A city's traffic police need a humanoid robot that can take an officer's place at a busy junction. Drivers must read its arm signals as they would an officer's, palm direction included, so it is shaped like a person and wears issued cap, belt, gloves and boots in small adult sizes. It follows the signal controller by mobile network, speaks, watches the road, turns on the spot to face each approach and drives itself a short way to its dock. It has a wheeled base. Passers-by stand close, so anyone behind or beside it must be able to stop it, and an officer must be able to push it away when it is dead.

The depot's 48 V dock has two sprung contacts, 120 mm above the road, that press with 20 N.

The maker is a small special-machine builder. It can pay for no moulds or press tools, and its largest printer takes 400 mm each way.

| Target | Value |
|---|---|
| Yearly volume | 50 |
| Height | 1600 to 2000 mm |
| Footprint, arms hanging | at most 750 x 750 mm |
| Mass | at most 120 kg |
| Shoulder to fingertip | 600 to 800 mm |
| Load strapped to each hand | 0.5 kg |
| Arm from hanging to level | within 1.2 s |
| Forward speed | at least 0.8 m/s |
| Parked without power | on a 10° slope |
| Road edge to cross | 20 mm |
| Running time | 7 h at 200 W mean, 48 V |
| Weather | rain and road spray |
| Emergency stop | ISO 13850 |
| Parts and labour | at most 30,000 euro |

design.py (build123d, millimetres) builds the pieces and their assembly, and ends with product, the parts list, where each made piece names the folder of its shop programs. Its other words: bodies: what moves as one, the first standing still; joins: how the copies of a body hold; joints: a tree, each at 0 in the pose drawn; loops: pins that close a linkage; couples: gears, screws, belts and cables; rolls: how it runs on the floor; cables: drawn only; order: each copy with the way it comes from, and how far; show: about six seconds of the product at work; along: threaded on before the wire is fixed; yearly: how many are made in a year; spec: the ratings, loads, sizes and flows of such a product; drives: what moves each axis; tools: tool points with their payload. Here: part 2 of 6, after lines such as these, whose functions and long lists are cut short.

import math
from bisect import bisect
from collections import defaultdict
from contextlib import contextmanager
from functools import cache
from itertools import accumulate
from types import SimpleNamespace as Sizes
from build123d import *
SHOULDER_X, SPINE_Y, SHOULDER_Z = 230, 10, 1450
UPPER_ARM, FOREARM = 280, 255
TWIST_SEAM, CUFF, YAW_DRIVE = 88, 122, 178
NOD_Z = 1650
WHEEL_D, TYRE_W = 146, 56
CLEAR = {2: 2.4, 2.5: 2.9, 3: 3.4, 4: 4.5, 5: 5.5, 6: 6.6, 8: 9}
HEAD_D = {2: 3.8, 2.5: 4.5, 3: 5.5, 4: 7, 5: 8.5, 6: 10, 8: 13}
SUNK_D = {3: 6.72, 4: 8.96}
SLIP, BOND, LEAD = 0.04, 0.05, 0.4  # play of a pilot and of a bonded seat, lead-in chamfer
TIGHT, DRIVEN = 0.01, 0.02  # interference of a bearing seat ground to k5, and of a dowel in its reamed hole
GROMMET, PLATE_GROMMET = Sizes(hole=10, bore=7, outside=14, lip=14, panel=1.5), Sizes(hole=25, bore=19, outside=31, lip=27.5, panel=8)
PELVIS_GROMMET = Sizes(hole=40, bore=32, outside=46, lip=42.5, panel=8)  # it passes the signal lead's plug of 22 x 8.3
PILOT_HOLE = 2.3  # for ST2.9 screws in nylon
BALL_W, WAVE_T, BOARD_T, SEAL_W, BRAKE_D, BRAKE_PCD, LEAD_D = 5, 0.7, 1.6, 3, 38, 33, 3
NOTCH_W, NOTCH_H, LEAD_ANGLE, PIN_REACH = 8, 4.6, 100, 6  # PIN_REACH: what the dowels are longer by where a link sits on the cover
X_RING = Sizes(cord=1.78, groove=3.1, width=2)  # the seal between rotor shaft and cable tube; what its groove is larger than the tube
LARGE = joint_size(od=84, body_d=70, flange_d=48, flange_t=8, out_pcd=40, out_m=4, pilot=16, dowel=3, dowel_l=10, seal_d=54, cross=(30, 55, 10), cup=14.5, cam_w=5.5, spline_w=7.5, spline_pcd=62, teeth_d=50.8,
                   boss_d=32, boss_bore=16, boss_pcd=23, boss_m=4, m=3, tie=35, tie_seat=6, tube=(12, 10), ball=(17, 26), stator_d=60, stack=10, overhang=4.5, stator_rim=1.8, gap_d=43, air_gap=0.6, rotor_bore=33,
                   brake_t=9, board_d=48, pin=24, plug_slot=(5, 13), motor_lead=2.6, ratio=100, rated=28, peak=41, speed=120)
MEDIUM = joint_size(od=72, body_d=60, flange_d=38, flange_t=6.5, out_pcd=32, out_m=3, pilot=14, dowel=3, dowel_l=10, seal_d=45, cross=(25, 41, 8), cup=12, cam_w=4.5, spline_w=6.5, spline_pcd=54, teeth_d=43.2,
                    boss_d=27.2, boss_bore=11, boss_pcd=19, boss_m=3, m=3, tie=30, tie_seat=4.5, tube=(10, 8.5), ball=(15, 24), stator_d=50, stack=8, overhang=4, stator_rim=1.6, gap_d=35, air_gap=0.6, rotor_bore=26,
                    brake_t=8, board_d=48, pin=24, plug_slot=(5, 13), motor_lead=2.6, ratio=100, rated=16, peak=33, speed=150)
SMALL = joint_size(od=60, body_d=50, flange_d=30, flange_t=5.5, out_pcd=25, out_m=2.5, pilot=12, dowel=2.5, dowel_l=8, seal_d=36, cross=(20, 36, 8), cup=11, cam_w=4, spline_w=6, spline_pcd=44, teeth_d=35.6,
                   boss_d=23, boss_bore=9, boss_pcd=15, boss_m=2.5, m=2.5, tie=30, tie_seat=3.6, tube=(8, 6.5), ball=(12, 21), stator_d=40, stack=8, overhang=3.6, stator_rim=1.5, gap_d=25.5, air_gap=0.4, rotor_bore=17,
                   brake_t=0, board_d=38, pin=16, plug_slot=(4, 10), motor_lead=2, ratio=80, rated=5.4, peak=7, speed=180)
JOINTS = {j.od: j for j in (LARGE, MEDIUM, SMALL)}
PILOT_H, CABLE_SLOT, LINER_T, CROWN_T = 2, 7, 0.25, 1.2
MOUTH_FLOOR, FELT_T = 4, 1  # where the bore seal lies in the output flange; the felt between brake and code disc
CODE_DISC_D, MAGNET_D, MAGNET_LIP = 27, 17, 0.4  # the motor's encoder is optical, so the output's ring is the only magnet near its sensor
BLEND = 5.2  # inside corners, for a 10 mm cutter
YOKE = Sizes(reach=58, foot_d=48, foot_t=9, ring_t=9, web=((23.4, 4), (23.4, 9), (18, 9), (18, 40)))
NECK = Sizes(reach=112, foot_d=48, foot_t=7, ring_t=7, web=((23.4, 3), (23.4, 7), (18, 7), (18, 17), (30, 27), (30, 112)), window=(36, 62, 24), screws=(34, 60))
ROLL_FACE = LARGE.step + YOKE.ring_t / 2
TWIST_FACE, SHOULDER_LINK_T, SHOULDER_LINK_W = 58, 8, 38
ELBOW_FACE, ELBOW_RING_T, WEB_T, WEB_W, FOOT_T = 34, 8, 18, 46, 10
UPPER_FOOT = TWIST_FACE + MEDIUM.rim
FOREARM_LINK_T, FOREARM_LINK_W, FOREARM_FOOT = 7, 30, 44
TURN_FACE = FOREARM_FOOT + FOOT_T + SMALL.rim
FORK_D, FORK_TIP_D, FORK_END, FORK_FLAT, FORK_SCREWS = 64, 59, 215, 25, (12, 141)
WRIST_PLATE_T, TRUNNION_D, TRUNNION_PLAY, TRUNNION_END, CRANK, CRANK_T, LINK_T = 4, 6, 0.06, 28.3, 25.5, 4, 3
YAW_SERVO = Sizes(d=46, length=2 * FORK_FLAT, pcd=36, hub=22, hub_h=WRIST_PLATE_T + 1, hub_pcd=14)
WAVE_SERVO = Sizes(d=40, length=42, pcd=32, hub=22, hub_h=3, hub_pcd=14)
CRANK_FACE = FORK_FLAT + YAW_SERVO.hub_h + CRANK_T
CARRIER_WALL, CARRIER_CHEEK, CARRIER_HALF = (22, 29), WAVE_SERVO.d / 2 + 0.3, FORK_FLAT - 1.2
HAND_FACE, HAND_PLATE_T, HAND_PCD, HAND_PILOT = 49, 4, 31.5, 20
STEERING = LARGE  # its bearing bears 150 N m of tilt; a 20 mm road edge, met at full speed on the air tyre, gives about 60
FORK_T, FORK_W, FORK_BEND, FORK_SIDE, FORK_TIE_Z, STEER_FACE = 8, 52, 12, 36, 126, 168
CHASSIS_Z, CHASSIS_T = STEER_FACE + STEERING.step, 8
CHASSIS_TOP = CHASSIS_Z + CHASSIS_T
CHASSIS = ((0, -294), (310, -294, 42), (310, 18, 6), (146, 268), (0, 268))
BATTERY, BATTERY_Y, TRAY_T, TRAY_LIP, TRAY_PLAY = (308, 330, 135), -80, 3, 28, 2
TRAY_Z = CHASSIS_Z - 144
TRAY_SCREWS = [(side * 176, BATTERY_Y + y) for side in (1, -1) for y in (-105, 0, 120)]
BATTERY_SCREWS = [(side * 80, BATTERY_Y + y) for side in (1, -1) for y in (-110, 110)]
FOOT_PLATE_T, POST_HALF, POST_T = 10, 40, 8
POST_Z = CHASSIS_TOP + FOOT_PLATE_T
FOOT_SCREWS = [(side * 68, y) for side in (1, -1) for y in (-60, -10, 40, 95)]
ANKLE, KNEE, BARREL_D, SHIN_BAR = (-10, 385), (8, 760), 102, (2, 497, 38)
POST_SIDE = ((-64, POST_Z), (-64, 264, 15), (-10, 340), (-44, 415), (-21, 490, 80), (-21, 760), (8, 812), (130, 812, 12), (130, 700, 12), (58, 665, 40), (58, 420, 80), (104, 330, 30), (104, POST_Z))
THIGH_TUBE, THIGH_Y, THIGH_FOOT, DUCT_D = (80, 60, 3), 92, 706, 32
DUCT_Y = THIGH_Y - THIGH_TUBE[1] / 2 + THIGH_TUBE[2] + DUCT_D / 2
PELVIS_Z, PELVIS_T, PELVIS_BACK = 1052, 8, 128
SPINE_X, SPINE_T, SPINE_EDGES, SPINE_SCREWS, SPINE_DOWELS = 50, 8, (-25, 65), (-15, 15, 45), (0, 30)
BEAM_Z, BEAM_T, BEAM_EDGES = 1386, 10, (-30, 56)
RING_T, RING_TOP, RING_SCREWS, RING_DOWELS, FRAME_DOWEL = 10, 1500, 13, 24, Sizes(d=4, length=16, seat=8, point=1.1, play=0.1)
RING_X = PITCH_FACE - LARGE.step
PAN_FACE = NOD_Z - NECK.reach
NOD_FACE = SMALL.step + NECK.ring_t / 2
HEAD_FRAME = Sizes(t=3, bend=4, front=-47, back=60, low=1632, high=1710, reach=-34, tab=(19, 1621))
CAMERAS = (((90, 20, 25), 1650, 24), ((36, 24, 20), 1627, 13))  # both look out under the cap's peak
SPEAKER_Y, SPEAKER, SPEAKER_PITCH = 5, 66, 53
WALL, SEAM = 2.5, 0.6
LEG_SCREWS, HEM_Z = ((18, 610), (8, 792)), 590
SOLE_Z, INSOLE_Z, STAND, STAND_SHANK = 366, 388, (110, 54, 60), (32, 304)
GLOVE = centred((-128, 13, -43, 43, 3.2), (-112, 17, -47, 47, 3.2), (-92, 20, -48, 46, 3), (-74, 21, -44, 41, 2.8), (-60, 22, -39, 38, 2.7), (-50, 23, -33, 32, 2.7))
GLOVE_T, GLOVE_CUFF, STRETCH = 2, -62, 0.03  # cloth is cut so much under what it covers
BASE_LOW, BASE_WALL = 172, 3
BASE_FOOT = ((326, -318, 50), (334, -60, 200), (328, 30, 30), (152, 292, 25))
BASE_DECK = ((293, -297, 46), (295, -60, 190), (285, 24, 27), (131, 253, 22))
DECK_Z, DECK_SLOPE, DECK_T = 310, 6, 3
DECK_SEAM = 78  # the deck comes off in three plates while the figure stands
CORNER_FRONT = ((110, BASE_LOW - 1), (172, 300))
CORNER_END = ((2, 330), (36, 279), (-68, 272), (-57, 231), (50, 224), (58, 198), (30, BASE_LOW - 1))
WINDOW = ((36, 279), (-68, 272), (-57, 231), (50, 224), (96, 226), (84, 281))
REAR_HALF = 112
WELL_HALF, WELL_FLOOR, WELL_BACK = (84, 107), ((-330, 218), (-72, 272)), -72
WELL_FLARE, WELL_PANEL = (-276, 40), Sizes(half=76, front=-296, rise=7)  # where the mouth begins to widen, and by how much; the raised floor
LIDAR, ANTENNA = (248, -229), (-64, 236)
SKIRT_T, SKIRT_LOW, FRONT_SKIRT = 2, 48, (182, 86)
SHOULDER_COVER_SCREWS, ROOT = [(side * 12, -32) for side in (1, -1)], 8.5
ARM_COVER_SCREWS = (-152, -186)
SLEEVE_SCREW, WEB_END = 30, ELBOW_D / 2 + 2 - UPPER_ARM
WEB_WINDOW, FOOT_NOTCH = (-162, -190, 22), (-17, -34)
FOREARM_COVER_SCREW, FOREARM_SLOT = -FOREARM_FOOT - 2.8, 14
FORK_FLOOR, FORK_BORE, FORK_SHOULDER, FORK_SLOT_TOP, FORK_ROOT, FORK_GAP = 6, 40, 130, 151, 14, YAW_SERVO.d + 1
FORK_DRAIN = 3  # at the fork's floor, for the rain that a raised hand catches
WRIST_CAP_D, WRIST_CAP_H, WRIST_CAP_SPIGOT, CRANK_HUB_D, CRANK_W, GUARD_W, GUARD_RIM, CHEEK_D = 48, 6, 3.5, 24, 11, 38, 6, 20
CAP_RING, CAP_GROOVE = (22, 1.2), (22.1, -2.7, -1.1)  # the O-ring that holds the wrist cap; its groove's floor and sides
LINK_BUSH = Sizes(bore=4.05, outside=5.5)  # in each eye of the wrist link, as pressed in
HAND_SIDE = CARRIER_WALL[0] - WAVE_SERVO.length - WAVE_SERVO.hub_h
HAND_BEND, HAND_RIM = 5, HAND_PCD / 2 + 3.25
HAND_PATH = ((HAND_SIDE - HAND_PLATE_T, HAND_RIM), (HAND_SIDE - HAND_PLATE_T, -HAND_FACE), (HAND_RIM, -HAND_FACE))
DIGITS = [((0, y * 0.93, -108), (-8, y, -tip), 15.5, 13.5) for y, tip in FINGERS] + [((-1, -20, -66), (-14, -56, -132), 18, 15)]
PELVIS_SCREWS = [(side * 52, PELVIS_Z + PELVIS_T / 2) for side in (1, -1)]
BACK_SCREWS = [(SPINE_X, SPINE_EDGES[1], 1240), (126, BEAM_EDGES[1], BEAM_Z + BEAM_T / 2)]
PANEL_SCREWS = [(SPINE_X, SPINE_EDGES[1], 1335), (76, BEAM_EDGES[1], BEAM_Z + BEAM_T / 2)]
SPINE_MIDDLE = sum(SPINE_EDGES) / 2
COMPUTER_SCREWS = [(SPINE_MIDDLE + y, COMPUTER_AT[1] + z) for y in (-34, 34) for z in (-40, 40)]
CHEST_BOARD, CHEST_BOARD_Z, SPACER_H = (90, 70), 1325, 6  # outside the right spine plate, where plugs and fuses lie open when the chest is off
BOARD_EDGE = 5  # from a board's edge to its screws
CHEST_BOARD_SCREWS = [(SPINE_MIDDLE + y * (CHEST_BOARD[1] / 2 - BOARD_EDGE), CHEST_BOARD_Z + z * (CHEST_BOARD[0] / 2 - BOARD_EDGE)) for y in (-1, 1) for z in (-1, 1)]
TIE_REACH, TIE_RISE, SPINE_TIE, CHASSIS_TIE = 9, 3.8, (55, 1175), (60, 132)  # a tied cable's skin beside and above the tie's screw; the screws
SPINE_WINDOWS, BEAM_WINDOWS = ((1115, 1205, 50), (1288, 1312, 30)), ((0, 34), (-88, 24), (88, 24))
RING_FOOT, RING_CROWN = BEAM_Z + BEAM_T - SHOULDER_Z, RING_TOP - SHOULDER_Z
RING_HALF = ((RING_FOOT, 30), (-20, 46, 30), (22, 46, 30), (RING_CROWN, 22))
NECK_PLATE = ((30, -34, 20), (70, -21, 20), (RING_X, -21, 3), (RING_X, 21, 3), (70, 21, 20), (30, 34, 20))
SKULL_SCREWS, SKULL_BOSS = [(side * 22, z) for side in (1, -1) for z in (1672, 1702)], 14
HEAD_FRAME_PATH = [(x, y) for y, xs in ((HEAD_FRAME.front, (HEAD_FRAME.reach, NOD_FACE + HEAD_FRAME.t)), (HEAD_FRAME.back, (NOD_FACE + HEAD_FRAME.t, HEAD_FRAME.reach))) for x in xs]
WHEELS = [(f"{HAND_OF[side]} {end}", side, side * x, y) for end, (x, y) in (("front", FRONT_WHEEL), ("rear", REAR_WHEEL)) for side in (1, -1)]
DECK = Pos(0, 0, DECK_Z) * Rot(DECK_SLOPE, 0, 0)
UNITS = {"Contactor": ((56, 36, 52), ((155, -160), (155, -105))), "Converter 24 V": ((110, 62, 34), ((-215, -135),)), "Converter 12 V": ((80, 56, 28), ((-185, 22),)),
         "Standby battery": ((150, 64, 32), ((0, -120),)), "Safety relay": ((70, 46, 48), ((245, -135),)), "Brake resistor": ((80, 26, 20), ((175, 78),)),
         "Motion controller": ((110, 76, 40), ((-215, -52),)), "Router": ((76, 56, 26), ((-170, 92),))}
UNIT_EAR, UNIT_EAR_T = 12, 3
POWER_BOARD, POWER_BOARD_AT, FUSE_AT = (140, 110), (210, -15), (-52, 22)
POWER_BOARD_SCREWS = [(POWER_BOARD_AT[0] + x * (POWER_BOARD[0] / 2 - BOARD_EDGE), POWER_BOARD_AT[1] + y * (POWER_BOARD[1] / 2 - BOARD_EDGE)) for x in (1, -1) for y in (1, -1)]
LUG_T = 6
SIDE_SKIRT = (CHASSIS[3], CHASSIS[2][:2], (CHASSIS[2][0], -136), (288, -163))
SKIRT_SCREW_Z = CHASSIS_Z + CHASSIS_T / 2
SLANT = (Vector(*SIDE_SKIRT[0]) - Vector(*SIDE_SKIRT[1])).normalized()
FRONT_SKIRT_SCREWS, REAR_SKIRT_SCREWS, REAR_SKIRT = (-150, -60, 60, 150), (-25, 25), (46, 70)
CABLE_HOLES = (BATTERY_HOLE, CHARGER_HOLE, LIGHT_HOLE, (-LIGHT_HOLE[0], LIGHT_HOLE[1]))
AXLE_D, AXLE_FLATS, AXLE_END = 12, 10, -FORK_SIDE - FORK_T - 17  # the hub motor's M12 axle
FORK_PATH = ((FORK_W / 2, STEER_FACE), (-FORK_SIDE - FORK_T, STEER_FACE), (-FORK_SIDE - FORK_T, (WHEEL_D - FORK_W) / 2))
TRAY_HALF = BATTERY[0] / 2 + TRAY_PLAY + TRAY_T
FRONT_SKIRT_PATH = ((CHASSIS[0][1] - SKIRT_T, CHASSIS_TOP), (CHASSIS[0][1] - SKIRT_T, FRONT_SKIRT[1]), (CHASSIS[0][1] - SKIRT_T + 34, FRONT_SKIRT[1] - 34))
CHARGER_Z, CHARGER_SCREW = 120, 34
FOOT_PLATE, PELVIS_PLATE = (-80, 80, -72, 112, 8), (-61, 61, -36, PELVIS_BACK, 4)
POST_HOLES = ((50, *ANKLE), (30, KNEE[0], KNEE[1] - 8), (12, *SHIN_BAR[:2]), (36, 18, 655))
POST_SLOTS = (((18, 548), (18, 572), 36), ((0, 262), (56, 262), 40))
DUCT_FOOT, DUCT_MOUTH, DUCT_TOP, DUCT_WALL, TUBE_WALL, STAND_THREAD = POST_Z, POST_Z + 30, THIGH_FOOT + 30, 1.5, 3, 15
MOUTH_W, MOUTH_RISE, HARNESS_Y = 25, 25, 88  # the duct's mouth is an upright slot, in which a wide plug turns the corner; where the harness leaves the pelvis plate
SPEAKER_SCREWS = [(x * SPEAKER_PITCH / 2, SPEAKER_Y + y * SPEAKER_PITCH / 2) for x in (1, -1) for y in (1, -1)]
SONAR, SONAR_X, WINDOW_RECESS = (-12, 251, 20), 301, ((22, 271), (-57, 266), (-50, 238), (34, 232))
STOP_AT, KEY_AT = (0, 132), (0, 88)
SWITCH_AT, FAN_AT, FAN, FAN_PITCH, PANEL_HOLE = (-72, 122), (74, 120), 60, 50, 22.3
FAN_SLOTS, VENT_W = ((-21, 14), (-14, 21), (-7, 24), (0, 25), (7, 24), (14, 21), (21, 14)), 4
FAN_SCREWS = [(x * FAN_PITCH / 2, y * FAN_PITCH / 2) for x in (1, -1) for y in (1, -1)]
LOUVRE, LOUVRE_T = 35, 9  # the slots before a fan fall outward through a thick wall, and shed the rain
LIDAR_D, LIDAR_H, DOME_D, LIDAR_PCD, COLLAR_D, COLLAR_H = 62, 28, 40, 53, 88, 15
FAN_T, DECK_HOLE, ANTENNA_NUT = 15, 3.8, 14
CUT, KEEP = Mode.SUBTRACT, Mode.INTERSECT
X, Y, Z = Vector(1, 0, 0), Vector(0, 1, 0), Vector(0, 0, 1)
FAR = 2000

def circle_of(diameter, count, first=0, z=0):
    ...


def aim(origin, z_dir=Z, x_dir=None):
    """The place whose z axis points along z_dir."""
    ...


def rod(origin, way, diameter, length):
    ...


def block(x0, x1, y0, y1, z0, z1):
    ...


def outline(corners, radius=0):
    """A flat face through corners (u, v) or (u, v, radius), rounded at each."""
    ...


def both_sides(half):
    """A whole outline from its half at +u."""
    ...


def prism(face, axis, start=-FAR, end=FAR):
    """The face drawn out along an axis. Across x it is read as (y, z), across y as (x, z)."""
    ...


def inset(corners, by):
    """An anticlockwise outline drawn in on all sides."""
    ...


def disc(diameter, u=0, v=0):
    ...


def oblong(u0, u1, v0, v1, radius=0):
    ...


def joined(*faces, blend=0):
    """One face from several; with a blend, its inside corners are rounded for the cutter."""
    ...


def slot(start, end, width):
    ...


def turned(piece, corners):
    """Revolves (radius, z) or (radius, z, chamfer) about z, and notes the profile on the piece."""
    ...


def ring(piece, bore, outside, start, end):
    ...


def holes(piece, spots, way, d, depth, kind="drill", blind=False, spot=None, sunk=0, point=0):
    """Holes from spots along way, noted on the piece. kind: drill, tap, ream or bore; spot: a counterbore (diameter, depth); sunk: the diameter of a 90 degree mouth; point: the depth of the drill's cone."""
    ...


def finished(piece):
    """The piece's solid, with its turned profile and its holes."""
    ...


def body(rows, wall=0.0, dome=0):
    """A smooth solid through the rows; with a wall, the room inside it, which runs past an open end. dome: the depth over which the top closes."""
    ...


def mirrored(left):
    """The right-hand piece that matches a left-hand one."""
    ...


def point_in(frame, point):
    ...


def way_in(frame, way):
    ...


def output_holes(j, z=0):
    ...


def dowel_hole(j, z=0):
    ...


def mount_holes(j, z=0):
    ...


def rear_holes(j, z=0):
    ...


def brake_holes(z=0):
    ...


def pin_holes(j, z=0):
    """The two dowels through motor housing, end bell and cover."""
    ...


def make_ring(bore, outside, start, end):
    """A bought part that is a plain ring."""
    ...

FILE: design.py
@cache
def make_stator(size):
    j = JOINTS[size]
    out, bore, front, back = j.stator_d / 2, j.gap_d / 2, j.stack_front - j.overhang, j.stack_back + j.overhang
    with BuildPart() as piece:
        turned(piece, [(bore + 0.8, front, 1), (out - j.stator_rim, front, 1), (out - j.stator_rim, j.stack_front), (out, j.stack_front), (out, j.stack_back), (out - j.stator_rim, j.stack_back), (out - j.stator_rim, back, 1), (bore + 0.8, back, 1),
                       (bore + 0.8, j.stack_back), (bore, j.stack_back), (bore, j.stack_front), (bore + 0.8, j.stack_front)])
    return piece.part


def make_rotor(size):
    j = JOINTS[size]
    return make_ring(j.rotor_bore, j.gap_d - 2 * j.air_gap, j.stack_front, j.stack_back)


@cache
def make_brake_body(size):
    j = JOINTS[size]
    bore, front, back = j.ball[0] / 2 + 2.5, j.brake_front, j.brake_front + j.brake_t
    with BuildPart() as piece:
        turned(piece, [(bore, front), (BRAKE_D / 2, front), (BRAKE_D / 2, back), (bore, back), (bore, front + 2.8), (14.2, front + 2.8), (14.2, front + 1), (bore, front + 1)])
        holes(piece, brake_holes(back), -Z, CLEAR[2], j.brake_t, spot=(4.2, j.brake_t - 5))
    return piece.part


@cache
def make_brake_disc(size):
    j = JOINTS[size]
    bore, front = j.ball[0] / 2, j.brake_front
    with BuildPart() as piece:
        turned(piece, [(bore, front + 0.2), (bore + 2, front + 0.2), (bore + 2, front + 1.1), (14, front + 1.1), (14, front + 2.7), (bore + 2, front + 2.7), (bore + 2, front + 5), (bore, front + 5)])
    return piece.part


@cache
def make_motor_encoder_ring(size):
    """A reflective code disc, flush with the shaft's end."""
    j = JOINTS[size]
    bore, end = j.ball[0] / 2, j.shaft_end
    with BuildPart() as piece:
        turned(piece, [(bore, end - 2.5), (bore + 1.3, end - 2.5), (bore + 1.3, end - 0.6), (CODE_DISC_D / 2, end - 0.6), (CODE_DISC_D / 2, end), (bore, end)])
    return piece.part


@cache
def make_output_encoder_ring(size):
    """Its lip lies on the cable tube's end, which sets the gap to the board."""
    j = JOINTS[size]
    bore, seat, front, lip = j.tube[1] / 2 + 0.1, j.tube[0] / 2, j.shaft_end + 0.3, j.ring_back - MAGNET_LIP
    with BuildPart() as piece:
        turned(piece, [(seat, front), (MAGNET_D / 2, front), (MAGNET_D / 2, j.ring_back), (bore, j.ring_back), (bore, lip), (seat, lip)])
    return piece.part


@cache
def make_lip_seal(size):
    """As it is free: its rim is larger than its seat, and its lip smaller than the flange."""
    j = JOINTS[size]
    lip, out = j.flange_d / 2 - 0.35, j.seal_d / 2 + 0.1
    with BuildPart() as piece:
        turned(piece, [(lip, 1.6), (lip + 1, 1), (out, 1, 0.3), (out, 1 + SEAL_W, 0.3), (lip + 1, 1 + SEAL_W), (lip, 2.2)])
    return piece.part


@cache
def make_inner_seal(size):
    """A four-lipped ring that keeps the reducer's grease from brake and encoders; drawn into its groove's floor and the cable tube by its squeeze."""
    j = JOINTS[size]
    middle, half = Vector((j.groove_d + j.tube[0] - BOND) / 4, j.stack_front + X_RING.width / 2), X_RING.cord / 2
    side = [Vector(u, v) * half for u, v in ((1, -0.7), (1, -0.5), (0.7, 0), (1, 0.5), (1, 0.7))]  # two lips and the hollow between them
    with BuildPart() as piece:
        turned(piece, [tuple(middle + corner.rotate(Axis.Z, angle))[:2] for angle in (0, 90, 180, 270) for corner in side])
    return piece.part


def make_dust_felt(size):
    """It wipes the rotor shaft in the brake's bore, and keeps the linings' dust from the code disc."""
    j = JOINTS[size]
    front = j.brake_front + 5.2
    return make_ring(j.ball[0] - 0.5, j.ball[0] + 5, front, front + FELT_T)


def make_cable_liner(size, start=MOUTH_FLOOR):
    """It begins behind the bore seal; in the neck, which has none, it runs on through the flange's mouth."""
    j = JOINTS[size]
    return make_ring(j.tube[1] - 2 * LINER_T, j.tube[1] - BOND, start, j.ring_back)


def make_wave_washer(size):
    j = JOINTS[size]
    return make_ring(j.ball[1] - 4.5, j.ball[1] - 0.3, j.rear_ball + BALL_W, j.rear_ball + BALL_W + WAVE_T)


# ================================================================ Links of the arms and the neck
def on(frame, spots):
    return [point_in(frame, s) for s in spots]


def output_seat(piece, j, face, thickness, sink=0, pilot_depth=None):
    """The pilot, screw holes and dowel hole by which a link sits on a joint's output. face: on the link's seating face, z into the link."""
    way = way_in(face, Z)
    holes(piece, [face.position], way, j.pilot, pilot_depth or thickness, "bore", blind=bool(pilot_depth), sunk=j.pilot + 2 * LEAD)
    holes(piece, on(face, dowel_hole(j)), way, j.dowel + 0.05, thickness if not pilot_depth else 5, "ream", blind=bool(pilot_depth))
    if sink:
        holes(piece, on(face, output_holes(j, thickness)), -way, CLEAR[j.out_m], thickness, spot=(HEAD_D[j.out_m] + 0.5, sink))
    else:
        holes(piece, on(face, output_holes(j)), way, CLEAR[j.out_m], thickness)


def ring_seat(piece, j, face, thickness):
    """The bore and screw holes in which a link holds a joint by its step."""
    way = way_in(face, Z)
    holes(piece, [face.position], way, j.body_d, thickness, "bore", sunk=j.body_d + 2 * 0.3)
    holes(piece, on(face, mount_holes(j)), way, CLEAR[j.m], thickness)


def cover_seat(piece, j, face):
    """The recess, dowel holes and screw holes by which a link sits on a joint's cover."""
    way = way_in(face, Z)
    holes(piece, [face.position], way, j.hat_d + SLIP, j.length - j.rim + 0.3, "bore", blind=True, sunk=j.hat_d + 0.6)
    holes(piece, on(face, rear_holes(j)), way, CLEAR[2.5], FOOT_T)
    holes(piece, on(face, pin_holes(j)), way, j.dowel + BOND, PIN_REACH + 0.5, "ream", blind=True)


def tee(piece, j, size):
    """A round foot on one joint's output, and a ring across it that holds the next."""
    half = size.ring_t / 2
    add(rod((0, 0, 0), Z, size.foot_d, size.foot_t))
    add(prism(joined(disc(j.od, 0, size.reach), outline(both_sides(size.web)), blend=BLEND), "y", -half, half))
    output_seat(piece, j, Location(), size.foot_t, pilot_depth=size.foot_t + 6)
    ring_seat(piece, j, aim((0, half, size.reach), -Y, Z), size.ring_t)


@cache
def make_shoulder_yoke():
    with BuildPart() as piece:
        tee(piece, LARGE, YOKE)
        for side in (1, -1):
            holes(piece, [(side * LARGE.od / 2, 0, YOKE.reach)], -X * side, 3, (LARGE.od - LARGE.body_d) / 2 + 0.2, "tap")
    return finished(piece)


@cache
def make_neck_bracket():
    with BuildPart() as piece:
        tee(piece, SMALL, NECK)
        holes(piece, [(-SMALL.od / 2, 0, z) for z in NECK.screws], X, 3, 7, "tap", blind=True)
        add(prism(slot((0, NECK.window[0]), (0, NECK.window[1]), NECK.window[2]), "y"), mode=CUT)
    return finished(piece)


@cache
def make_shoulder_link():
    t, half, rim, back = SHOULDER_LINK_T, SHOULDER_LINK_W / 2, LARGE.flange_d / 2 + 1, ROLL_FACE + SHOULDER_LINK_T
    with BuildPart() as piece:
        add(prism(outline([(back, rim), (ROLL_FACE, rim), (ROLL_FACE, t - TWIST_FACE, ROOT), (-half, t - TWIST_FACE), (-half, -TWIST_FACE), (back, -TWIST_FACE, ROOT + t)]), "x", -rim, rim))
        add(prism(joined(disc(2 * rim), oblong(-half, half, -TWIST_FACE, 0), blend=BLEND), "y"), mode=KEEP)
        add(prism(joined(disc(2 * half), oblong(-half, half, 0, ROLL_FACE - 10), oblong(-rim, rim, ROLL_FACE - 10, back)), "z"), mode=KEEP)
        add(block(-CABLE_SLOT / 2, CABLE_SLOT / 2, 0, back, -TWIST_FACE, 0), mode=CUT)
        output_seat(piece, LARGE, aim((0, ROLL_FACE, 0), Y, -Z), t, sink=4.2)
        output_seat(piece, MEDIUM, aim((0, 0, -TWIST_FACE), Z, Y), t)
        holes(piece, [(x, back, z) for x, z in SHOULDER_COVER_SCREWS], -Y, 3, t, "tap")
    return finished(piece)


@cache
def make_upper_arm_link():
    j, top, ring_face = MEDIUM, -UPPER_FOOT - FOOT_T, ELBOW_FACE - MEDIUM.step
    waist, neck = WEB_END, 10
    root = WEB_W / 2 + BLEND + 0.2
    web = outline(both_sides([(neck, -UPPER_ARM + 30), (neck, waist + 10, 10), (WEB_W / 2, -193, 10), (WEB_W / 2, top), (root, top), (root, top + 4)]))
    web = joined(web, disc(j.od, 0, -UPPER_ARM), blend=BLEND)
    with BuildPart() as piece:
        add(rod((0, 0, top), Z, j.body_d, FOOT_T))
        add(prism(web, "x", ring_face - ELBOW_RING_T, ring_face))
        add(prism(web, "x", -WEB_T / 2, WEB_T / 2) & block(-FAR, FAR, -FAR, FAR, waist, top))
        add(prism(slot((0, WEB_WINDOW[0]), (0, WEB_WINDOW[1]), WEB_WINDOW[2]), "x"), mode=CUT)
        add(prism(slot((FOOT_NOTCH[0], 0), (FOOT_NOTCH[1], 0), NOTCH_W), "z", top, -UPPER_FOOT), mode=CUT)
        cover_seat(piece, j, aim((0, 0, -UPPER_FOOT), -Z, X))
        ring_seat(piece, j, aim((ring_face, 0, -UPPER_ARM), -X, Z), ELBOW_RING_T)
        for side in (1, -1):
            holes(piece, [(0, side * WEB_W / 2, z) for z in ARM_COVER_SCREWS], -Y * side, 3, 7, "tap", blind=True)
            out = Vector(0, side * math.sin(math.radians(SLEEVE_SCREW)), math.cos(math.radians(SLEEVE_SCREW)))
            holes(piece, [Vector(ring_face - ELBOW_RING_T / 2, 0, -UPPER_ARM) + out * (j.od / 2)], -out, 3, (j.od - j.body_d) / 2 + 0.2, "tap")
    return finished(piece)


@cache
def make_forearm_link():
    j, rim, half, out, low = SMALL, MEDIUM.flange_d / 2 + 1, FOREARM_LINK_W / 2, ELBOW_FACE + FOREARM_LINK_T, -FOREARM_FOOT - FOOT_T
    foot = j.body_d / 2
    with BuildPart() as piece:
        add(prism(outline([(out, rim), (ELBOW_FACE, rim), (ELBOW_FACE, -FOREARM_FOOT, ROOT), (-foot, -FOREARM_FOOT), (-foot, low), (out, low, 2 * ROOT)]), "y", -foot, foot))
        add(prism(joined(joined(disc(2 * foot), oblong(0, out, -half, half), blend=BLEND), oblong(foot + 1, out, -foot, foot)), "z"), mode=KEEP)
        add(prism(joined(disc(2 * rim), oblong(-half, half, low, 0), blend=BLEND), "x", foot + 1, out) + block(-foot, foot + 1, -foot, foot, low, rim), mode=KEEP)
        add(prism(slot((FOREARM_SLOT, 0), (out + 5, 0), CABLE_SLOT), "z", low, 0), mode=CUT)
        output_seat(piece, MEDIUM, aim((ELBOW_FACE, 0, 0), X, -Z), FOREARM_LINK_T, sink=3.2)
        cover_seat(piece, j, aim((0, 0, low), Z, X))
        holes(piece, [(-foot, 0, FOREARM_COVER_SCREW)], X, 3, 7, "tap", blind=True)
    return finished(piece)


# ---------------------------------------------------------------- Wrist
@cache
def make_wrist_fork():
    j = SMALL
    with BuildPart() as piece:
        turned(piece, [(j.pilot / 2, -TURN_FACE, LEAD), (j.pilot / 2, -TURN_FACE - FORK_FLOOR), (FORK_BORE / 2, -TURN_FACE - FORK_FLOOR), (FORK_BORE / 2, -FORK_END), (FORK_TIP_D / 2, -FORK_END, 1),
                       (FORK_D / 2, -FORK_SHOULDER - 5), (FORK_D / 2, -TURN_FACE, 0.5)])
        add(prism(oblong(-FORK_GAP / 2, FORK_GAP / 2, -FORK_END - FORK_ROOT, -FORK_SLOT_TOP, FORK_ROOT), "x"), mode=CUT)
        for side in (1, -1):
            add(block(side * FORK_FLAT, side * FORK_D, -FORK_D, FORK_D, -FORK_END - 1, -FORK_SHOULDER), mode=CUT)
            holes(piece, [(side * FORK_FLAT, y * FORK_SCREWS[0], -FORK_SCREWS[1]) for y in (1, -1)], -X * side, 3, 11, "tap")
            holes(piece, [(side * FORK_D / 2, 0, -TURN_FACE - FORK_FLOOR - FORK_DRAIN / 2 - 0.1)], -X * side, FORK_DRAIN, (FORK_D - FORK_BORE) / 2 + 0.5)
        face = aim((0, 0, -TURN_FACE), -Z, X)
        holes(piece, on(face, output_holes(j)), -Z, CLEAR[j.out_m], FORK_FLOOR)
        holes(piece, on(face, dowel_hole(j)), -Z, j.dowel + 0.05, FORK_FLOOR, "ream")
    return finished(piece)


def servo_holes(servo, z=0):
    return circle_of(servo.pcd, 4, 45, z)


def hub_holes(servo, z=0):
    return circle_of(servo.hub_pcd, 3, 180, z)


@cache
def make_wrist_plate():
    """Flat in x and y, with the yaw drive's axis at the origin and the wrist toward +x."""
    reach, top, t = FOREARM - YAW_DRIVE, FORK_SHOULDER - YAW_DRIVE + 1, WRIST_PLATE_T
    with BuildPart() as piece:
        extrude(joined(outline([(top, -18, 3), (0, -21), (30, -14, 30), (reach, -11), (reach, 11), (30, 14, 30), (0, 21), (top, 18, 3)]), disc(YAW_SERVO.d), disc(22, reach)), t, dir=Z)
        holes(piece, [(0, 0, t)], -Z, YAW_SERVO.hub + 2, t, "ream", sunk=YAW_SERVO.hub + 2 + 2 * LEAD)
        holes(piece, [(reach, 0, t)], -Z, TRUNNION_D + 2, t, "ream")
        holes(piece, servo_holes(YAW_SERVO, t) + [(FORK_SCREWS[1] - YAW_DRIVE, y * FORK_SCREWS[0], t) for y in (1, -1)], -Z, CLEAR[3], t, sunk=SUNK_D[3])
    return finished(piece)


@cache
def make_wrist_cap():
    spigot, rim = (YAW_SERVO.hub + 2 - 0.1) / 2, WRIST_CAP_D / 2
    with BuildPart() as piece:
        turned(piece, [(0, -WRIST_CAP_SPIGOT), (spigot, -WRIST_CAP_SPIGOT, LEAD), (spigot, 0), (rim, 0, 0.8), (rim, WRIST_CAP_H, 1.5), (0, WRIST_CAP_H)])
        add(prism(disc(2 * rim).cut(disc(CAP_GROOVE[0])).face(), "z", *CAP_GROOVE[1:]), mode=CUT)
    return finished(piece)


@cache
def make_wrist_crank():
    with BuildPart() as piece:
        extrude(joined(disc(CRANK_HUB_D), slot((0, 0), (CRANK, 0), CRANK_W)), CRANK_T, dir=Z)
        holes(piece, hub_holes(YAW_SERVO, CRANK_T), -Z, CLEAR[3], CRANK_T, sunk=SUNK_D[3])
        holes(piece, [(CRANK, 0, CRANK_T)], -Z, 3, CRANK_T, "tap")
    return finished(piece)


@cache
def make_wrist_link():
    """It lies over crank and carrier as a guard."""
    half = (FOREARM - YAW_DRIVE) / 2
    with BuildPart() as piece:
        extrude(oblong(-GUARD_W, GUARD_RIM, -half - GUARD_RIM, half + GUARD_RIM, GUARD_RIM), LINK_T, dir=Z)
        holes(piece, [(0, y * half, LINK_T) for y in (1, -1)], -Z, LINK_BUSH.outside, LINK_T, "ream")
    return finished(piece)


@cache
def make_wrist_carrier():
    (near, far), cheek, out, high = CARRIER_WALL, CARRIER_CHEEK, CARRIER_HALF, WAVE_SERVO.d / 2
    with BuildPart() as piece:
        add(prism(oblong(-out, out, -high, high, 9), "y", near, far))
        for side in (1, -1):
            add(prism(joined(disc(CHEEK_D), oblong(0, near, -CHEEK_D / 2, CHEEK_D / 2)), "x", *sorted((side * cheek, side * out))))
            add(rod((side * out, 0, 0), X * side, TRUNNION_D - TRUNNION_PLAY, TRUNNION_END - out))  # the trunnions are cut from the solid
        add(rod((-out, CRANK, 0), -X, far - near, CRANK_FACE - out))
        holes(piece, [(-CRANK_FACE, CRANK, 0)], X, 3, 6, "tap", blind=True)
        holes(piece, on(aim((0, far, 0), Y), servo_holes(WAVE_SERVO)), -Y, CLEAR[3], far - near, spot=(6, 3.2))
        holes(piece, [(0, far, 0)], -Y, 12, far - near)
    return finished(piece)


def bent(points, thickness, radius):
    """The section of a bent strip: points run along one face, and the metal lies to their left."""
    path = [Vector(*p) for p in points]
    normals = [Z.cross(b - a).normalized() for a, b in zip(path, path[1:])]
    near, far = [], []
    for k, p in enumerate(path):
        n, m = normals[max(k - 1, 0)], normals[min(k, len(normals) - 1)]
        turn = n.cross(m).Z
        radii = (0, 0) if abs(turn) < 1e-6 else (radius + thickness, radius) if turn > 0 else (radius, radius + thickness)
        q = p + (n + m) * (thickness / (1 + n.dot(m)))
        near.append((p.X, p.Y, radii[0]))
        far.append((q.X, q.Y, radii[1]))
    return outline(near + far[::-1])


@cache
def make_hand_bracket():
    t, out, rim = HAND_PLATE_T, HAND_SIDE - HAND_PLATE_T, HAND_RIM
    with BuildPart() as piece:
        add(prism(bent(HAND_PATH, t, HAND_BEND), "x", -rim, rim))
        add(prism(joined(disc(2 * rim), oblong(-rim, rim, -HAND_FACE, 0)), "y"), mode=KEEP)
        add(prism(joined(disc(2 * rim), oblong(-rim, rim, out, 0)), "z"), mode=KEEP)
        holes(piece, on(aim((0, out, 0), -Y, -Z), hub_holes(WAVE_SERVO)), Y, CLEAR[3], t, sunk=SUNK_D[3])
        holes(piece, [(0, out, 0)], Y, 6, t)
        holes(piece, [(0, 0, -HAND_FACE)], Z, HAND_PILOT, t)
        holes(piece, circle_of(HAND_PCD, 4, 45, -HAND_FACE), Z, CLEAR[3], t)
    return finished(piece)


def finger(root, tip, thick, thin, reach=1):
    """A finger from root to tip; with a reach under 1, the stall of a glove."""
    way = Vector(tip) - Vector(root)
    if reach < 1:
        return Solid.make_cone(thick / 2, (thick + (thin - thick) * reach) / 2, way.length * reach, Plane(Vector(root), z_dir=way))
    return aim(root, way) * Solid.revolve(Plane.XZ * outline([(0, 0), (thick / 2, 0), (thin / 2, way.length, thin / 2 - 1), (0, way.length)]), 360, Axis.Z)


@cache
def hand_form(under=0):
    with BuildPart() as piece:
        add(rod((0, 0, -HAND_FACE), -Z, HAND_PCD + 6.5, 12))
        add(rod((0, 0, -HAND_FACE), Z, HAND_PILOT - 0.6, 3))
        add(body(GLOVE, GLOVE_T + under * GLOVE[-1][2]) & block(-FAR, FAR, -FAR, FAR, GLOVE[0][0] + GLOVE_T, GLOVE[-1][0] - 1))
        add([finger(root, tip, thick * (1 - under), thin * (1 - under)) for root, tip, thick, thin in DIGITS])
    return piece.part


@cache
def make_hand(side):
    if side < 0:
        return mirrored(make_hand(1))
    with BuildPart() as piece:
        add(hand_form())
        holes(piece, circle_of(HAND_PCD, 4, 45, -HAND_FACE), -Z, PILOT_HOLE, 10.5)
    return piece.part


# ================================================================ Torso and head frames
@cache
def make_spine_plate():
    (front, back), foot, t = SPINE_EDGES, PELVIS_Z + PELVIS_T, SPINE_T
    with BuildPart() as piece:
        add(prism(oblong(front, back, foot, BEAM_Z), "x", -t / 2, t / 2))
        add([prism(slot((SPINE_MIDDLE, low), (SPINE_MIDDLE, high), width), "x") for low, high, width in SPINE_WINDOWS], mode=CUT)
        holes(piece, [(0, y, foot) for y in SPINE_SCREWS], Z, 5, 12, "tap", blind=True)
        holes(piece, [(0, y, BEAM_Z) for y in SPINE_SCREWS], -Z, 5, 12, "tap", blind=True)
        for z, way in ((foot, Z), (BEAM_Z, -Z)):
            holes(piece, [(0, y, z) for y in SPINE_DOWELS], way, FRAME_DOWEL.d - DRIVEN, FRAME_DOWEL.seat, "ream", blind=True, point=FRAME_DOWEL.point)
        holes(piece, [(0, back, z) for _, _, z in (BACK_SCREWS[0], PANEL_SCREWS[0])], -Y, 4, 9, "tap", blind=True)
        holes(piece, [(t / 2, y, z) for y, z in COMPUTER_SCREWS], -X, CLEAR[4], t)
        holes(piece, [(t / 2, y, z) for y, z in CHEST_BOARD_SCREWS], -X, 3, t, "tap")
        holes(piece, [(t / 2, *SPINE_TIE)], -X, 4, t, "tap")
    return finished(piece)


def ring_plate_screws(z, apart=RING_SCREWS):
    return [(side * (RING_X - RING_T / 2), SPINE_Y + y * apart, z) for side in (1, -1) for y in (1, -1)]


def spine_dowels(z):
    return [(side * SPINE_X, y, z) for side in (1, -1) for y in SPINE_DOWELS]


@cache
def make_shoulder_beam():
    front, back = BEAM_EDGES
    with BuildPart() as piece:
        add(prism(oblong(-RING_X, RING_X, front, back, 3), "z", BEAM_Z, BEAM_Z + BEAM_T))
        add([prism(oblong(x - half, x + half, front + 16, back - 20, 10), "z") for x, half in BEAM_WINDOWS], mode=CUT)
        holes(piece, [(side * SPINE_X, y, BEAM_Z + BEAM_T) for side in (1, -1) for y in SPINE_SCREWS] + ring_plate_screws(BEAM_Z + BEAM_T), -Z, CLEAR[5], BEAM_T)
        holes(piece, spine_dowels(BEAM_Z + BEAM_T) + ring_plate_screws(BEAM_Z + BEAM_T, RING_DOWELS), -Z, FRAME_DOWEL.d + FRAME_DOWEL.play, BEAM_T, "ream")
        holes(piece, [(side * x, y, z) for side in (1, -1) for x, y, z in (BACK_SCREWS[1], PANEL_SCREWS[1])], -Y, 4, 9, "tap", blind=True)
    return finished(piece)


@cache
def make_shoulder_ring():
    """Flat in x and y, with the shoulder's axis at the origin and +x up."""
    with BuildPart() as piece:
        extrude(outline([*((x, -y, *r) for x, y, *r in RING_HALF), *RING_HALF[::-1]]), RING_T, dir=Z)
        ring_seat(piece, LARGE, Location(), RING_T)
        holes(piece, [(RING_FOOT, y * RING_SCREWS, RING_T / 2) for y in (1, -1)], X, 5, 12, "tap", blind=True)
        holes(piece, [(RING_FOOT, y * RING_DOWELS, RING_T / 2) for y in (1, -1)], X, FRAME_DOWEL.d - DRIVEN, FRAME_DOWEL.seat, "ream", blind=True, point=FRAME_DOWEL.point)
        holes(piece, [(RING_CROWN, y * RING_SCREWS, RING_T / 2) for y in (1, -1)], -X, 4, 10, "tap", blind=True)
    return finished(piece)


@cache
def make_neck_plate():
    top = PAN_FACE - SMALL.step
    with BuildPart() as piece:
        add(Pos(0, SPINE_Y) * prism(outline(both_sides(NECK_PLATE)), "z", RING_TOP, top))
        ring_seat(piece, SMALL, aim((0, SPINE_Y, top), -Z, Y), top - RING_TOP)
        holes(piece, ring_plate_screws(top), -Z, CLEAR[4], top - RING_TOP, sunk=SUNK_D[4])
    return finished(piece)


@cache
def make_head_frame():
    f = HEAD_FRAME
    out = NOD_FACE + f.t
    with BuildPart() as piece:
        add(prism(bent(HEAD_FRAME_PATH, f.t, f.bend), "z", f.low, f.high))
        add(prism(outline(both_sides([(*f.tab, 4), (f.tab[0], f.low)])), "y", f.front, f.front + f.t))
        face = aim((out, SPINE_Y, NOD_Z), -X, Z)
        holes(piece, [face.position], -X, SMALL.pilot, f.t, "ream")
        holes(piece, on(face, output_holes(SMALL)), -X, CLEAR[SMALL.out_m], f.t)
        holes(piece, on(face, dowel_hole(SMALL)), -X, SMALL.dowel + 0.05, f.t, "ream")
        holes(piece, [(side * x, f.front, z) for side in (1, -1) for _, z, x in CAMERAS], Y, 3, f.t, "tap")
        holes(piece, [(x, f.back, z) for x, z in SKULL_SCREWS], -Y, 4, f.t, "tap")
    return finished(piece)


@cache
def make_chest_board():
    with BuildPart() as piece:
        with BuildSketch():
            RectangleRounded(*CHEST_BOARD, 3)
            with GridLocations(CHEST_BOARD[0] - 2 * BOARD_EDGE, CHEST_BOARD[1] - 2 * BOARD_EDGE, 2, 2):
                Circle(1.6, mode=CUT)
        extrude(amount=BOARD_T)
    return piece.part


# ================================================================ Chassis and post
# Lugs of the covers on the chassis: the screw's place, and the way from it to the wall
CORNER_LUGS, FLANK_LUGS = (((195, -276), -Y), ((281, -180), X), ((281, -97), X)), (((243, 72), X), ((165, 165), X))

REAR_LUGS, WELL_LUGS = (((38, 228), Y), ((-38, 228), Y)), (((126, -262), -X), ((-126, -262), X))
# Bosses under the deck, given in the same way
CORNER_DECK, FLANK_DECK = (((185, -286), -Y), ((283, -140), X), ((279, -15), X)), (((232, 82), X), ((150, 205), X))
REAR_DECK = [((side * x, y), Y) for side in (1, -1) for x, y in ((48, 243), (26, 195))]
SIDE_SKIRT_SCREWS = [(Vector(SIDE_SKIRT[1][0], y), X) for y in (-100, -25)] + [(Vector(*SIDE_SKIRT[1]) + SLANT * run, SLANT.cross(Z)) for run in (60, 250)]


def unit_screws(name, x, y):
    return [(x + side * (UNITS[name][0][0] + UNIT_EAR) / 2, y) for side in (1, -1)]


@cache
def make_chassis_plate():
    top = CHASSIS_TOP
    lugs = [(side * x, y) for side in (1, -1) for (x, y), _ in CORNER_LUGS + FLANK_LUGS] + [at for at, _ in REAR_LUGS + WELL_LUGS]
    units = [s for name, (_, spots) in UNITS.items() for x, y in spots for s in unit_screws(name, x, y)]
    with BuildPart() as piece:
        add(prism(outline(both_sides(CHASSIS)), "z", CHASSIS_Z, top))
        add([prism(disc(PLATE_GROMMET.hole, *at), "z") for at in CABLE_HOLES], mode=CUT)
        for _, side, x, y in WHEELS:
            ring_seat(piece, STEERING, aim((x, y, CHASSIS_Z), Z, -X * side), CHASSIS_T)
        for m, spots in ((8, FOOT_SCREWS + [(side * STAND[0], STAND[1]) for side in (1, -1)]), (5, TRAY_SCREWS), (4, lugs + units + [CHASSIS_TIE]), (3, POWER_BOARD_SCREWS)):
            holes(piece, [(x, y, CHASSIS_Z) for x, y in spots], Z, m, CHASSIS_T, "tap")
        holes(piece, [(x, CHASSIS[0][1], SKIRT_SCREW_Z) for x in FRONT_SKIRT_SCREWS], Y, 4, 8, "tap", blind=True)
        holes(piece, [(x, CHASSIS[-1][1], SKIRT_SCREW_Z) for x in REAR_SKIRT_SCREWS], -Y, 4, 8, "tap", blind=True)
        for side in (1, -1):
            for at, out in SIDE_SKIRT_SCREWS:
                holes(piece, [(side * at.X, at.Y, SKIRT_SCREW_Z)], (-side * out.X, -out.Y, 0), 4, 8, "tap", blind=True)
    return finished(piece)


@cache
def make_wheel_fork():
    """The steering axis is z; the hub motor hangs on its leg at -x."""
    half, axle, out = FORK_W / 2, WHEEL_D / 2, -FORK_SIDE - FORK_T
    with BuildPart() as piece:
        add(prism(bent(FORK_PATH, FORK_T, FORK_BEND), "y", -half, half))
        add(prism(joined(disc(FORK_W), oblong(out, 0, -half, half)), "z"), mode=KEEP)
        add(prism(joined(disc(FORK_W, 0, axle), oblong(-half, half, axle, STEER_FACE)), "x"), mode=KEEP)
        add(prism(disc(AXLE_D + 0.2, 0, axle), "x") & block(out, 0, -AXLE_FLATS / 2 - 0.1, AXLE_FLATS / 2 + 0.1, 0, STEER_FACE), mode=CUT)
        face = aim((0, 0, STEER_FACE), -Z, Y)
        holes(piece, [face.position], -Z, STEERING.pilot, FORK_T, "ream")
        holes(piece, on(face, output_holes(STEERING)), -Z, CLEAR[STEERING.out_m], FORK_T)
        holes(piece, on(face, dowel_hole(STEERING)), -Z, STEERING.dowel + 0.05, FORK_T, "ream")
        holes(piece, [(out, 0, FORK_TIE_Z)], X, 4, FORK_T, "tap")
    return finished(piece)


TRAY_PATH = both_sides([(-TRAY_HALF - TRAY_LIP, CHASSIS_Z - TRAY_T), (-TRAY_HALF, CHASSIS_Z - TRAY_T), (-TRAY_HALF, TRAY_Z)])


@cache
def make_battery_tray():
    under = CHASSIS_Z - TRAY_T
    with BuildPart() as piece:
        add(prism(bent(TRAY_PATH, TRAY_T, TRAY_T), "y", BATTERY_Y - BATTERY[1] / 2, BATTERY_Y + BATTERY[1] / 2))
        add([block(side * 150, side * FAR, -FAR, -195, CHASSIS_Z - 8, FAR) for side in (1, -1)], mode=CUT)  # the lips stop short of the grommets for the lights' leads
        holes(piece, [(x, y, under) for x, y in TRAY_SCREWS], Z, CLEAR[5], TRAY_T)
        holes(piece, [(x, y, TRAY_Z) for x, y in BATTERY_SCREWS], Z, CLEAR[5], TRAY_T)
    return finished(piece)


@cache
def make_front_skirt():
    with BuildPart() as piece:
        add(prism(bent(FRONT_SKIRT_PATH, SKIRT_T, SKIRT_T), "x", -FRONT_SKIRT[0], FRONT_SKIRT[0]))
        holes(piece, [(x, CHASSIS[0][1], SKIRT_SCREW_Z) for x in FRONT_SKIRT_SCREWS], -Y, CLEAR[4], SKIRT_T)
    return finished(piece)


@cache
def make_side_skirt(side):
    if side < 0:
        return mirrored(make_side_skirt(1))
    with BuildPart() as piece:
        add(prism(bent(SIDE_SKIRT, SKIRT_T, SKIRT_T), "z", SKIRT_LOW, CHASSIS_TOP))
        add(block(0, FAR, -FAR, SIDE_SKIRT[2][1] + 6, CHASSIS_Z - 2, FAR), mode=CUT)  # the return passes under the chassis
        for at, out in SIDE_SKIRT_SCREWS:
            holes(piece, [at + Z * SKIRT_SCREW_Z], out, CLEAR[4], SKIRT_T)
    return piece.part


@cache
def make_rear_skirt():
    y = CHASSIS[-1][1]
    with BuildPart() as piece:
        add(prism(oblong(-REAR_SKIRT[0], REAR_SKIRT[0], REAR_SKIRT[1], CHASSIS_TOP, 3), "y", y, y + SKIRT_T))
        holes(piece, [(x, y, SKIRT_SCREW_Z) for x in REAR_SKIRT_SCREWS] + [(side * CHARGER_SCREW, y, CHARGER_Z) for side in (1, -1)], Y, CLEAR[4], SKIRT_T)
        holes(piece, [(0, y, CHARGER_Z)], Y, 20, SKIRT_T)
    return finished(piece)


@cache
def make_foot_plate():
    with BuildPart() as piece:
        add(prism(oblong(*FOOT_PLATE), "z", CHASSIS_TOP, POST_Z))
        holes(piece, [(x, y, POST_Z) for x, y in FOOT_SCREWS], -Z, CLEAR[8], FOOT_PLATE_T)
    return finished(piece)


@cache
def make_post_side():
    with BuildPart() as piece:
        add(prism(joined(outline(POST_SIDE), disc(BARREL_D + 12, *ANKLE), disc(BARREL_D + 12, *KNEE)), "x", -POST_T / 2, POST_T / 2))
        add([prism(disc(*hole), "x") for hole in POST_HOLES], mode=CUT)
        add([prism(slot(*window), "x") for window in POST_SLOTS], mode=CUT)
        holes(piece, [(POST_T / 2, y, z) for y, z in LEG_SCREWS], -X, 5, POST_T, "tap")
    return finished(piece)


@cache
def make_tube(outside, wall, length):
    with BuildPart() as piece:
        ring(piece, outside - 2 * wall, outside, 0, length)
    return piece.part


def duct_mouth(width):
    return prism(slot((0, DUCT_MOUTH), (0, DUCT_MOUTH + MOUTH_RISE), width), "y", 0, DUCT_D)


@cache
def make_cable_duct():
    with BuildPart() as piece:
        ring(piece, DUCT_D - 2 * DUCT_WALL, DUCT_D, DUCT_FOOT, DUCT_TOP)
        add(duct_mouth(MOUTH_W), mode=CUT)
    return finished(piece)


@cache
def make_edge_strip():
    """As it lies round the duct's mouth."""
    with BuildPart() as piece:
        ring(piece, DUCT_D - 2 * DUCT_WALL - 2, DUCT_D + 2, DUCT_FOOT, DUCT_TOP)
        add(duct_mouth(MOUTH_W + 1.5), mode=KEEP)
        add([duct_mouth(MOUTH_W - 2), make_cable_duct()], mode=CUT)
    return piece.part


@cache
def make_thigh_tube():
    w, h, wall = THIGH_TUBE
    with BuildPart() as piece:
        with BuildSketch():
            RectangleRounded(w, h, 2 * wall)
            RectangleRounded(w - 2 * wall, h - 2 * wall, wall, mode=CUT)
        extrude(amount=PELVIS_Z - THIGH_FOOT)
    return piece.part


@cache
def make_pelvis_plate():
    top = PELVIS_Z + PELVIS_T
    with BuildPart() as piece:
        add(prism(oblong(*PELVIS_PLATE), "z", PELVIS_Z, top))
        add([prism(disc(PELVIS_GROMMET.hole, 0, HARNESS_Y), "z"), prism(disc(SPEAKER - 8, 0, SPEAKER_Y), "z")], mode=CUT)
        holes(piece, [(side * SPINE_X, y, top) for side in (1, -1) for y in SPINE_SCREWS], -Z, CLEAR[5], PELVIS_T)
        holes(piece, spine_dowels(top), -Z, FRAME_DOWEL.d + FRAME_DOWEL.play, PELVIS_T, "ream")
        holes(piece, [(x, y, top) for x, y in SPEAKER_SCREWS], -Z, 3, PELVIS_T, "tap")
        holes(piece, [(x, PELVIS_BACK, z) for x, z in PELVIS_SCREWS], -Y, 4, 9, "tap", blind=True)
    return finished(piece)


@cache
def make_boot_stand():
    r, top, shank, deck = STAND[2] / 2, SOLE_Z - CHASSIS_TOP, STAND_SHANK[0] / 2, STAND_SHANK[1] - CHASSIS_TOP  # slim below the deck
    with BuildPart() as piece:
        turned(piece, [(0, 0), (shank, 0, 0.5), (shank, deck - 4), (shank + 4, deck), (r, deck, 0.5), (r, top, 2), (0, top)])
        holes(piece, [(0, 0, 0)], Z, 8, STAND_THREAD, "tap", blind=True)
        holes(piece, [(0, 0, top)], -Z, 6, STAND_THREAD, "tap", blind=True)
    return finished(piece)


@cache
def make_power_board():
    with BuildPart() as piece:
        with BuildSketch():
            RectangleRounded(*POWER_BOARD, 3)
            with GridLocations(POWER_BOARD[0] - 2 * BOARD_EDGE, POWER_BOARD[1] - 2 * BOARD_EDGE, 2, 2):
                Circle(1.6, mode=CUT)
            with Locations(FUSE_AT):
                Circle(1.2, mode=CUT)  # the fuse holder's peg
        extrude(amount=BOARD_T)
    return piece.part


# ================================================================ Covers of the base
@cache
def base_body(wall=0.0):
    foot, deck = (outline(inset(both_sides(half), wall)) for half in (BASE_FOOT, BASE_DECK))
    return Solid.make_loft([(Pos(0, 0, BASE_LOW) * foot).outer_wire(), (DECK * deck).outer_wire()], ruled=True)


@cache
def base_shell():
    return base_body().cut(base_body(BASE_WALL))


def lugs(piece, on_chassis, under_deck=()):
    """Lugs that lie on the chassis, and bosses that take the deck's screws."""
    within = base_body(BASE_WALL / 2)
    for (x, y), way in on_chassis:
        add(prism(slot((x, y), (x + 70 * way.X, y + 70 * way.Y), 18), "z", CHASSIS_TOP, CHASSIS_TOP + LUG_T) & within)
        add(rod((x, y, CHASSIS_TOP), Z, CLEAR[4], LUG_T), mode=CUT)
    for (x, y), way in under_deck:
        add((DECK * prism(slot((x, y), (x + 70 * way.X, y + 70 * way.Y), 10), "z", -11, 1)) & within)
        add(DECK * rod((x, y, 1), -Z, PILOT_HOLE, 12.5), mode=CUT)


def ahead_of(edge, by=0.0):
    return prism(outline([(-FAR, edge[0][1]), *((y + by, z) for y, z in edge), (-FAR, edge[-1][1])]), "x")


def between_corners(by=0.0):
    return prism(outline(both_sides([(x + by, z) for x, z in CORNER_FRONT])), "y", -FAR, -200)


@cache
def make_corner_cover(side):
    if side < 0:
        return mirrored(make_corner_cover(1))
    with BuildPart() as piece:
        add(base_shell() & block(0, FAR, -FAR, FAR, 0, FAR))
        add(ahead_of(CORNER_END), mode=KEEP)
        add(between_corners(), mode=CUT)
        lugs(piece, CORNER_LUGS, CORNER_DECK)
    return piece.part


@cache
def make_flank_cover(side):
    if side < 0:
        return mirrored(make_flank_cover(1))
    with BuildPart() as piece:
        add(base_shell() & block(REAR_HALF, FAR, 0, FAR, 0, FAR))
        add([ahead_of(CORNER_END, SEAM), prism(outline(inset(WINDOW, -SEAM)), "x")], mode=CUT)
        lugs(piece, FLANK_LUGS, FLANK_DECK)
    return piece.part


@cache
def make_side_window(side):
    """A dark recessed panel with the mouth of an ultrasonic sensor."""
    if side < 0:
        return mirrored(make_side_window(1))
    face = outline(WINDOW)
    with BuildPart() as piece:
        add(base_body(0.5).cut(base_body(BASE_WALL + 5)) & prism(face, "x", 200))
        add(prism(outline(WINDOW_RECESS, 3), "x", 200).cut(base_body(BASE_WALL + 2)), mode=CUT)
        add(rod((SONAR_X - 12, *SONAR[:2]), X, SONAR[2] + 5, 40) & base_body(BASE_WALL + 3))
        add(rod((200, *SONAR[:2]), X, SONAR[2], 200), mode=CUT)
    return piece.part


REAR_EDGE = point_in(DECK, (0, BASE_DECK[-1][1], 0))
REAR_UP = (REAR_EDGE - Vector(0, BASE_FOOT[-1][1], BASE_LOW)).normalized()
REAR = aim((0, BASE_FOOT[-1][1], BASE_LOW), REAR_UP.cross(X), -X)  # x to the robot's right, y up the face, z outward
BASE_FAN = REAR * Pos(*FAN_AT, -LOUVRE_T)


def louvres(fan):
    """The thick wall on which a fan sits, with its slots. fan: on the wall's inner face, z outward."""
    add(fan * prism(oblong(-FAN / 2 - 1, FAN / 2 + 1, -FAN / 2 - 1, FAN / 2 + 1, 5), "z", 0, LOUVRE_T - 1))
    add([fan * Pos(0, v, LOUVRE_T / 2) * Rot(LOUVRE, 0, 0) * prism(slot((-half, 0), (half, 0), VENT_W), "z", -LOUVRE_T, LOUVRE_T) for v, half in FAN_SLOTS], mode=CUT)


@cache
def make_rear_cover():
    with BuildPart() as piece:
        add(base_shell() & block(SEAM - REAR_HALF, REAR_HALF - SEAM, 0, FAR, 0, FAR))
        lugs(piece, REAR_LUGS, REAR_DECK)
        louvres(BASE_FAN)
        add([REAR * rod((*at, -10), Z, PANEL_HOLE, 20) for at in (STOP_AT, KEY_AT, SWITCH_AT)] + [BASE_FAN * rod(at, Z, CLEAR[4], 20) for at in FAN_SCREWS], mode=CUT)
    return piece.part


def well(wall=0.0):
    (front, low), (_, high) = WELL_FLOOR
    across = lambda by: outline(both_sides([(WELL_HALF[0] + by, 200), (WELL_HALF[0] + by, 222), (WELL_HALF[1] + by, 282), (WELL_HALF[1] + by, 400)]))
    stations = ((front, wall + WELL_FLARE[1]), (WELL_FLARE[0] + wall, wall), (0, wall))
    trough = Solid.make_loft([(Plane.XZ.offset(-y) * across(by)).outer_wire() for y, by in stations], ruled=True)
    return trough & prism(outline([(front, low - wall), (WELL_BACK + wall, high - wall, 8 + wall), (WELL_BACK + wall, 400), (front, 400)]), "x")


def well_edge():
    """The corners of the deck's edge along the well's left side, from its back to its mouth."""
    front, (start, more) = BASE_DECK[0][1], WELL_FLARE
    return [(WELL_HALF[1], WELL_BACK - 1, 4), (WELL_HALF[1], start, 4), (WELL_HALF[1] + more * (start - front) / (start - WELL_FLOOR[0][0]), front, 1)]


@cache
def make_well():
    """The recess between the corner covers, with a tongue that closes the gap in the post."""
    with BuildPart() as piece:
        add(well(BASE_WALL) & base_body(BASE_WALL / 2))
        add(base_shell() & between_corners(-SEAM))
        add(DECK * block(1 - POST_HALF, POST_HALF - 1, WELL_BACK - 1, DUCT_Y - DUCT_D / 2 - 5, -BASE_WALL, 0))
        for (x, y), way in WELL_LUGS:
            add(prism(slot((x, y), (x + 38 * way.X, y), 16), "z", CHASSIS_TOP, CHASSIS_TOP + LUG_T))
            add(rod((x + 38 * way.X, y, CHASSIS_TOP), Z, 16, 40))
            add(rod((x, y, CHASSIS_TOP), Z, CLEAR[4], LUG_T), mode=CUT)
        add(well(), mode=CUT)
        (front, low), (back, high), p = *WELL_FLOOR, WELL_PANEL
        floor = lambda y: low + (high - low) * (y - front) / (back - front)
        add(prism(outline([(p.front, floor(p.front) - 1), (back - 14, floor(back - 14) - 1), (back - 14, floor(back - 14) + 1), (p.front, floor(p.front) + p.rise, 2)]), "x", -p.half, p.half))
    return piece.part


def lidar_screws(z=0):
    return circle_of(LIDAR_PCD, 3, 90, z)


@cache
def make_middle_deck():
    gap, edge, front, back = POST_HALF + POST_T + 1, DECK_SEAM - SEAM, WELL_BACK - 1, BASE_DECK[-1][1]
    with BuildPart() as piece:
        extrude(outline(both_sides([(gap, 116, 6), (gap, front, 4), (edge, front, 1), (edge, back, 1)])), DECK_T, dir=Z)
        holes(piece, [at for at, _ in REAR_DECK], Z, DECK_HOLE, DECK_T)
        holes(piece, [ANTENNA], Z, 12.4, DECK_T)
    return finished(piece)


@cache
def make_side_deck():
    """The left one; the right one is the same plate turned over."""
    back, stand_y = BASE_DECK[-1][1], STAND[1] / math.cos(math.radians(DECK_SLOPE))
    with BuildPart() as piece:
        extrude(outline([*BASE_DECK, (DECK_SEAM, back, 1), (DECK_SEAM, WELL_BACK - 1, 1), *well_edge()]), DECK_T, dir=Z)
        add([prism(disc(DOME_D + 1, *LIDAR), "z"), prism(slot((0, stand_y), (STAND[0], stand_y), STAND[2] + 3), "z")], mode=CUT)
        holes(piece, on(Pos(*LIDAR), lidar_screws()), Z, CLEAR[3], DECK_T)
        holes(piece, [at for at, _ in CORNER_DECK + FLANK_DECK], Z, DECK_HOLE, DECK_T)
    return finished(piece)
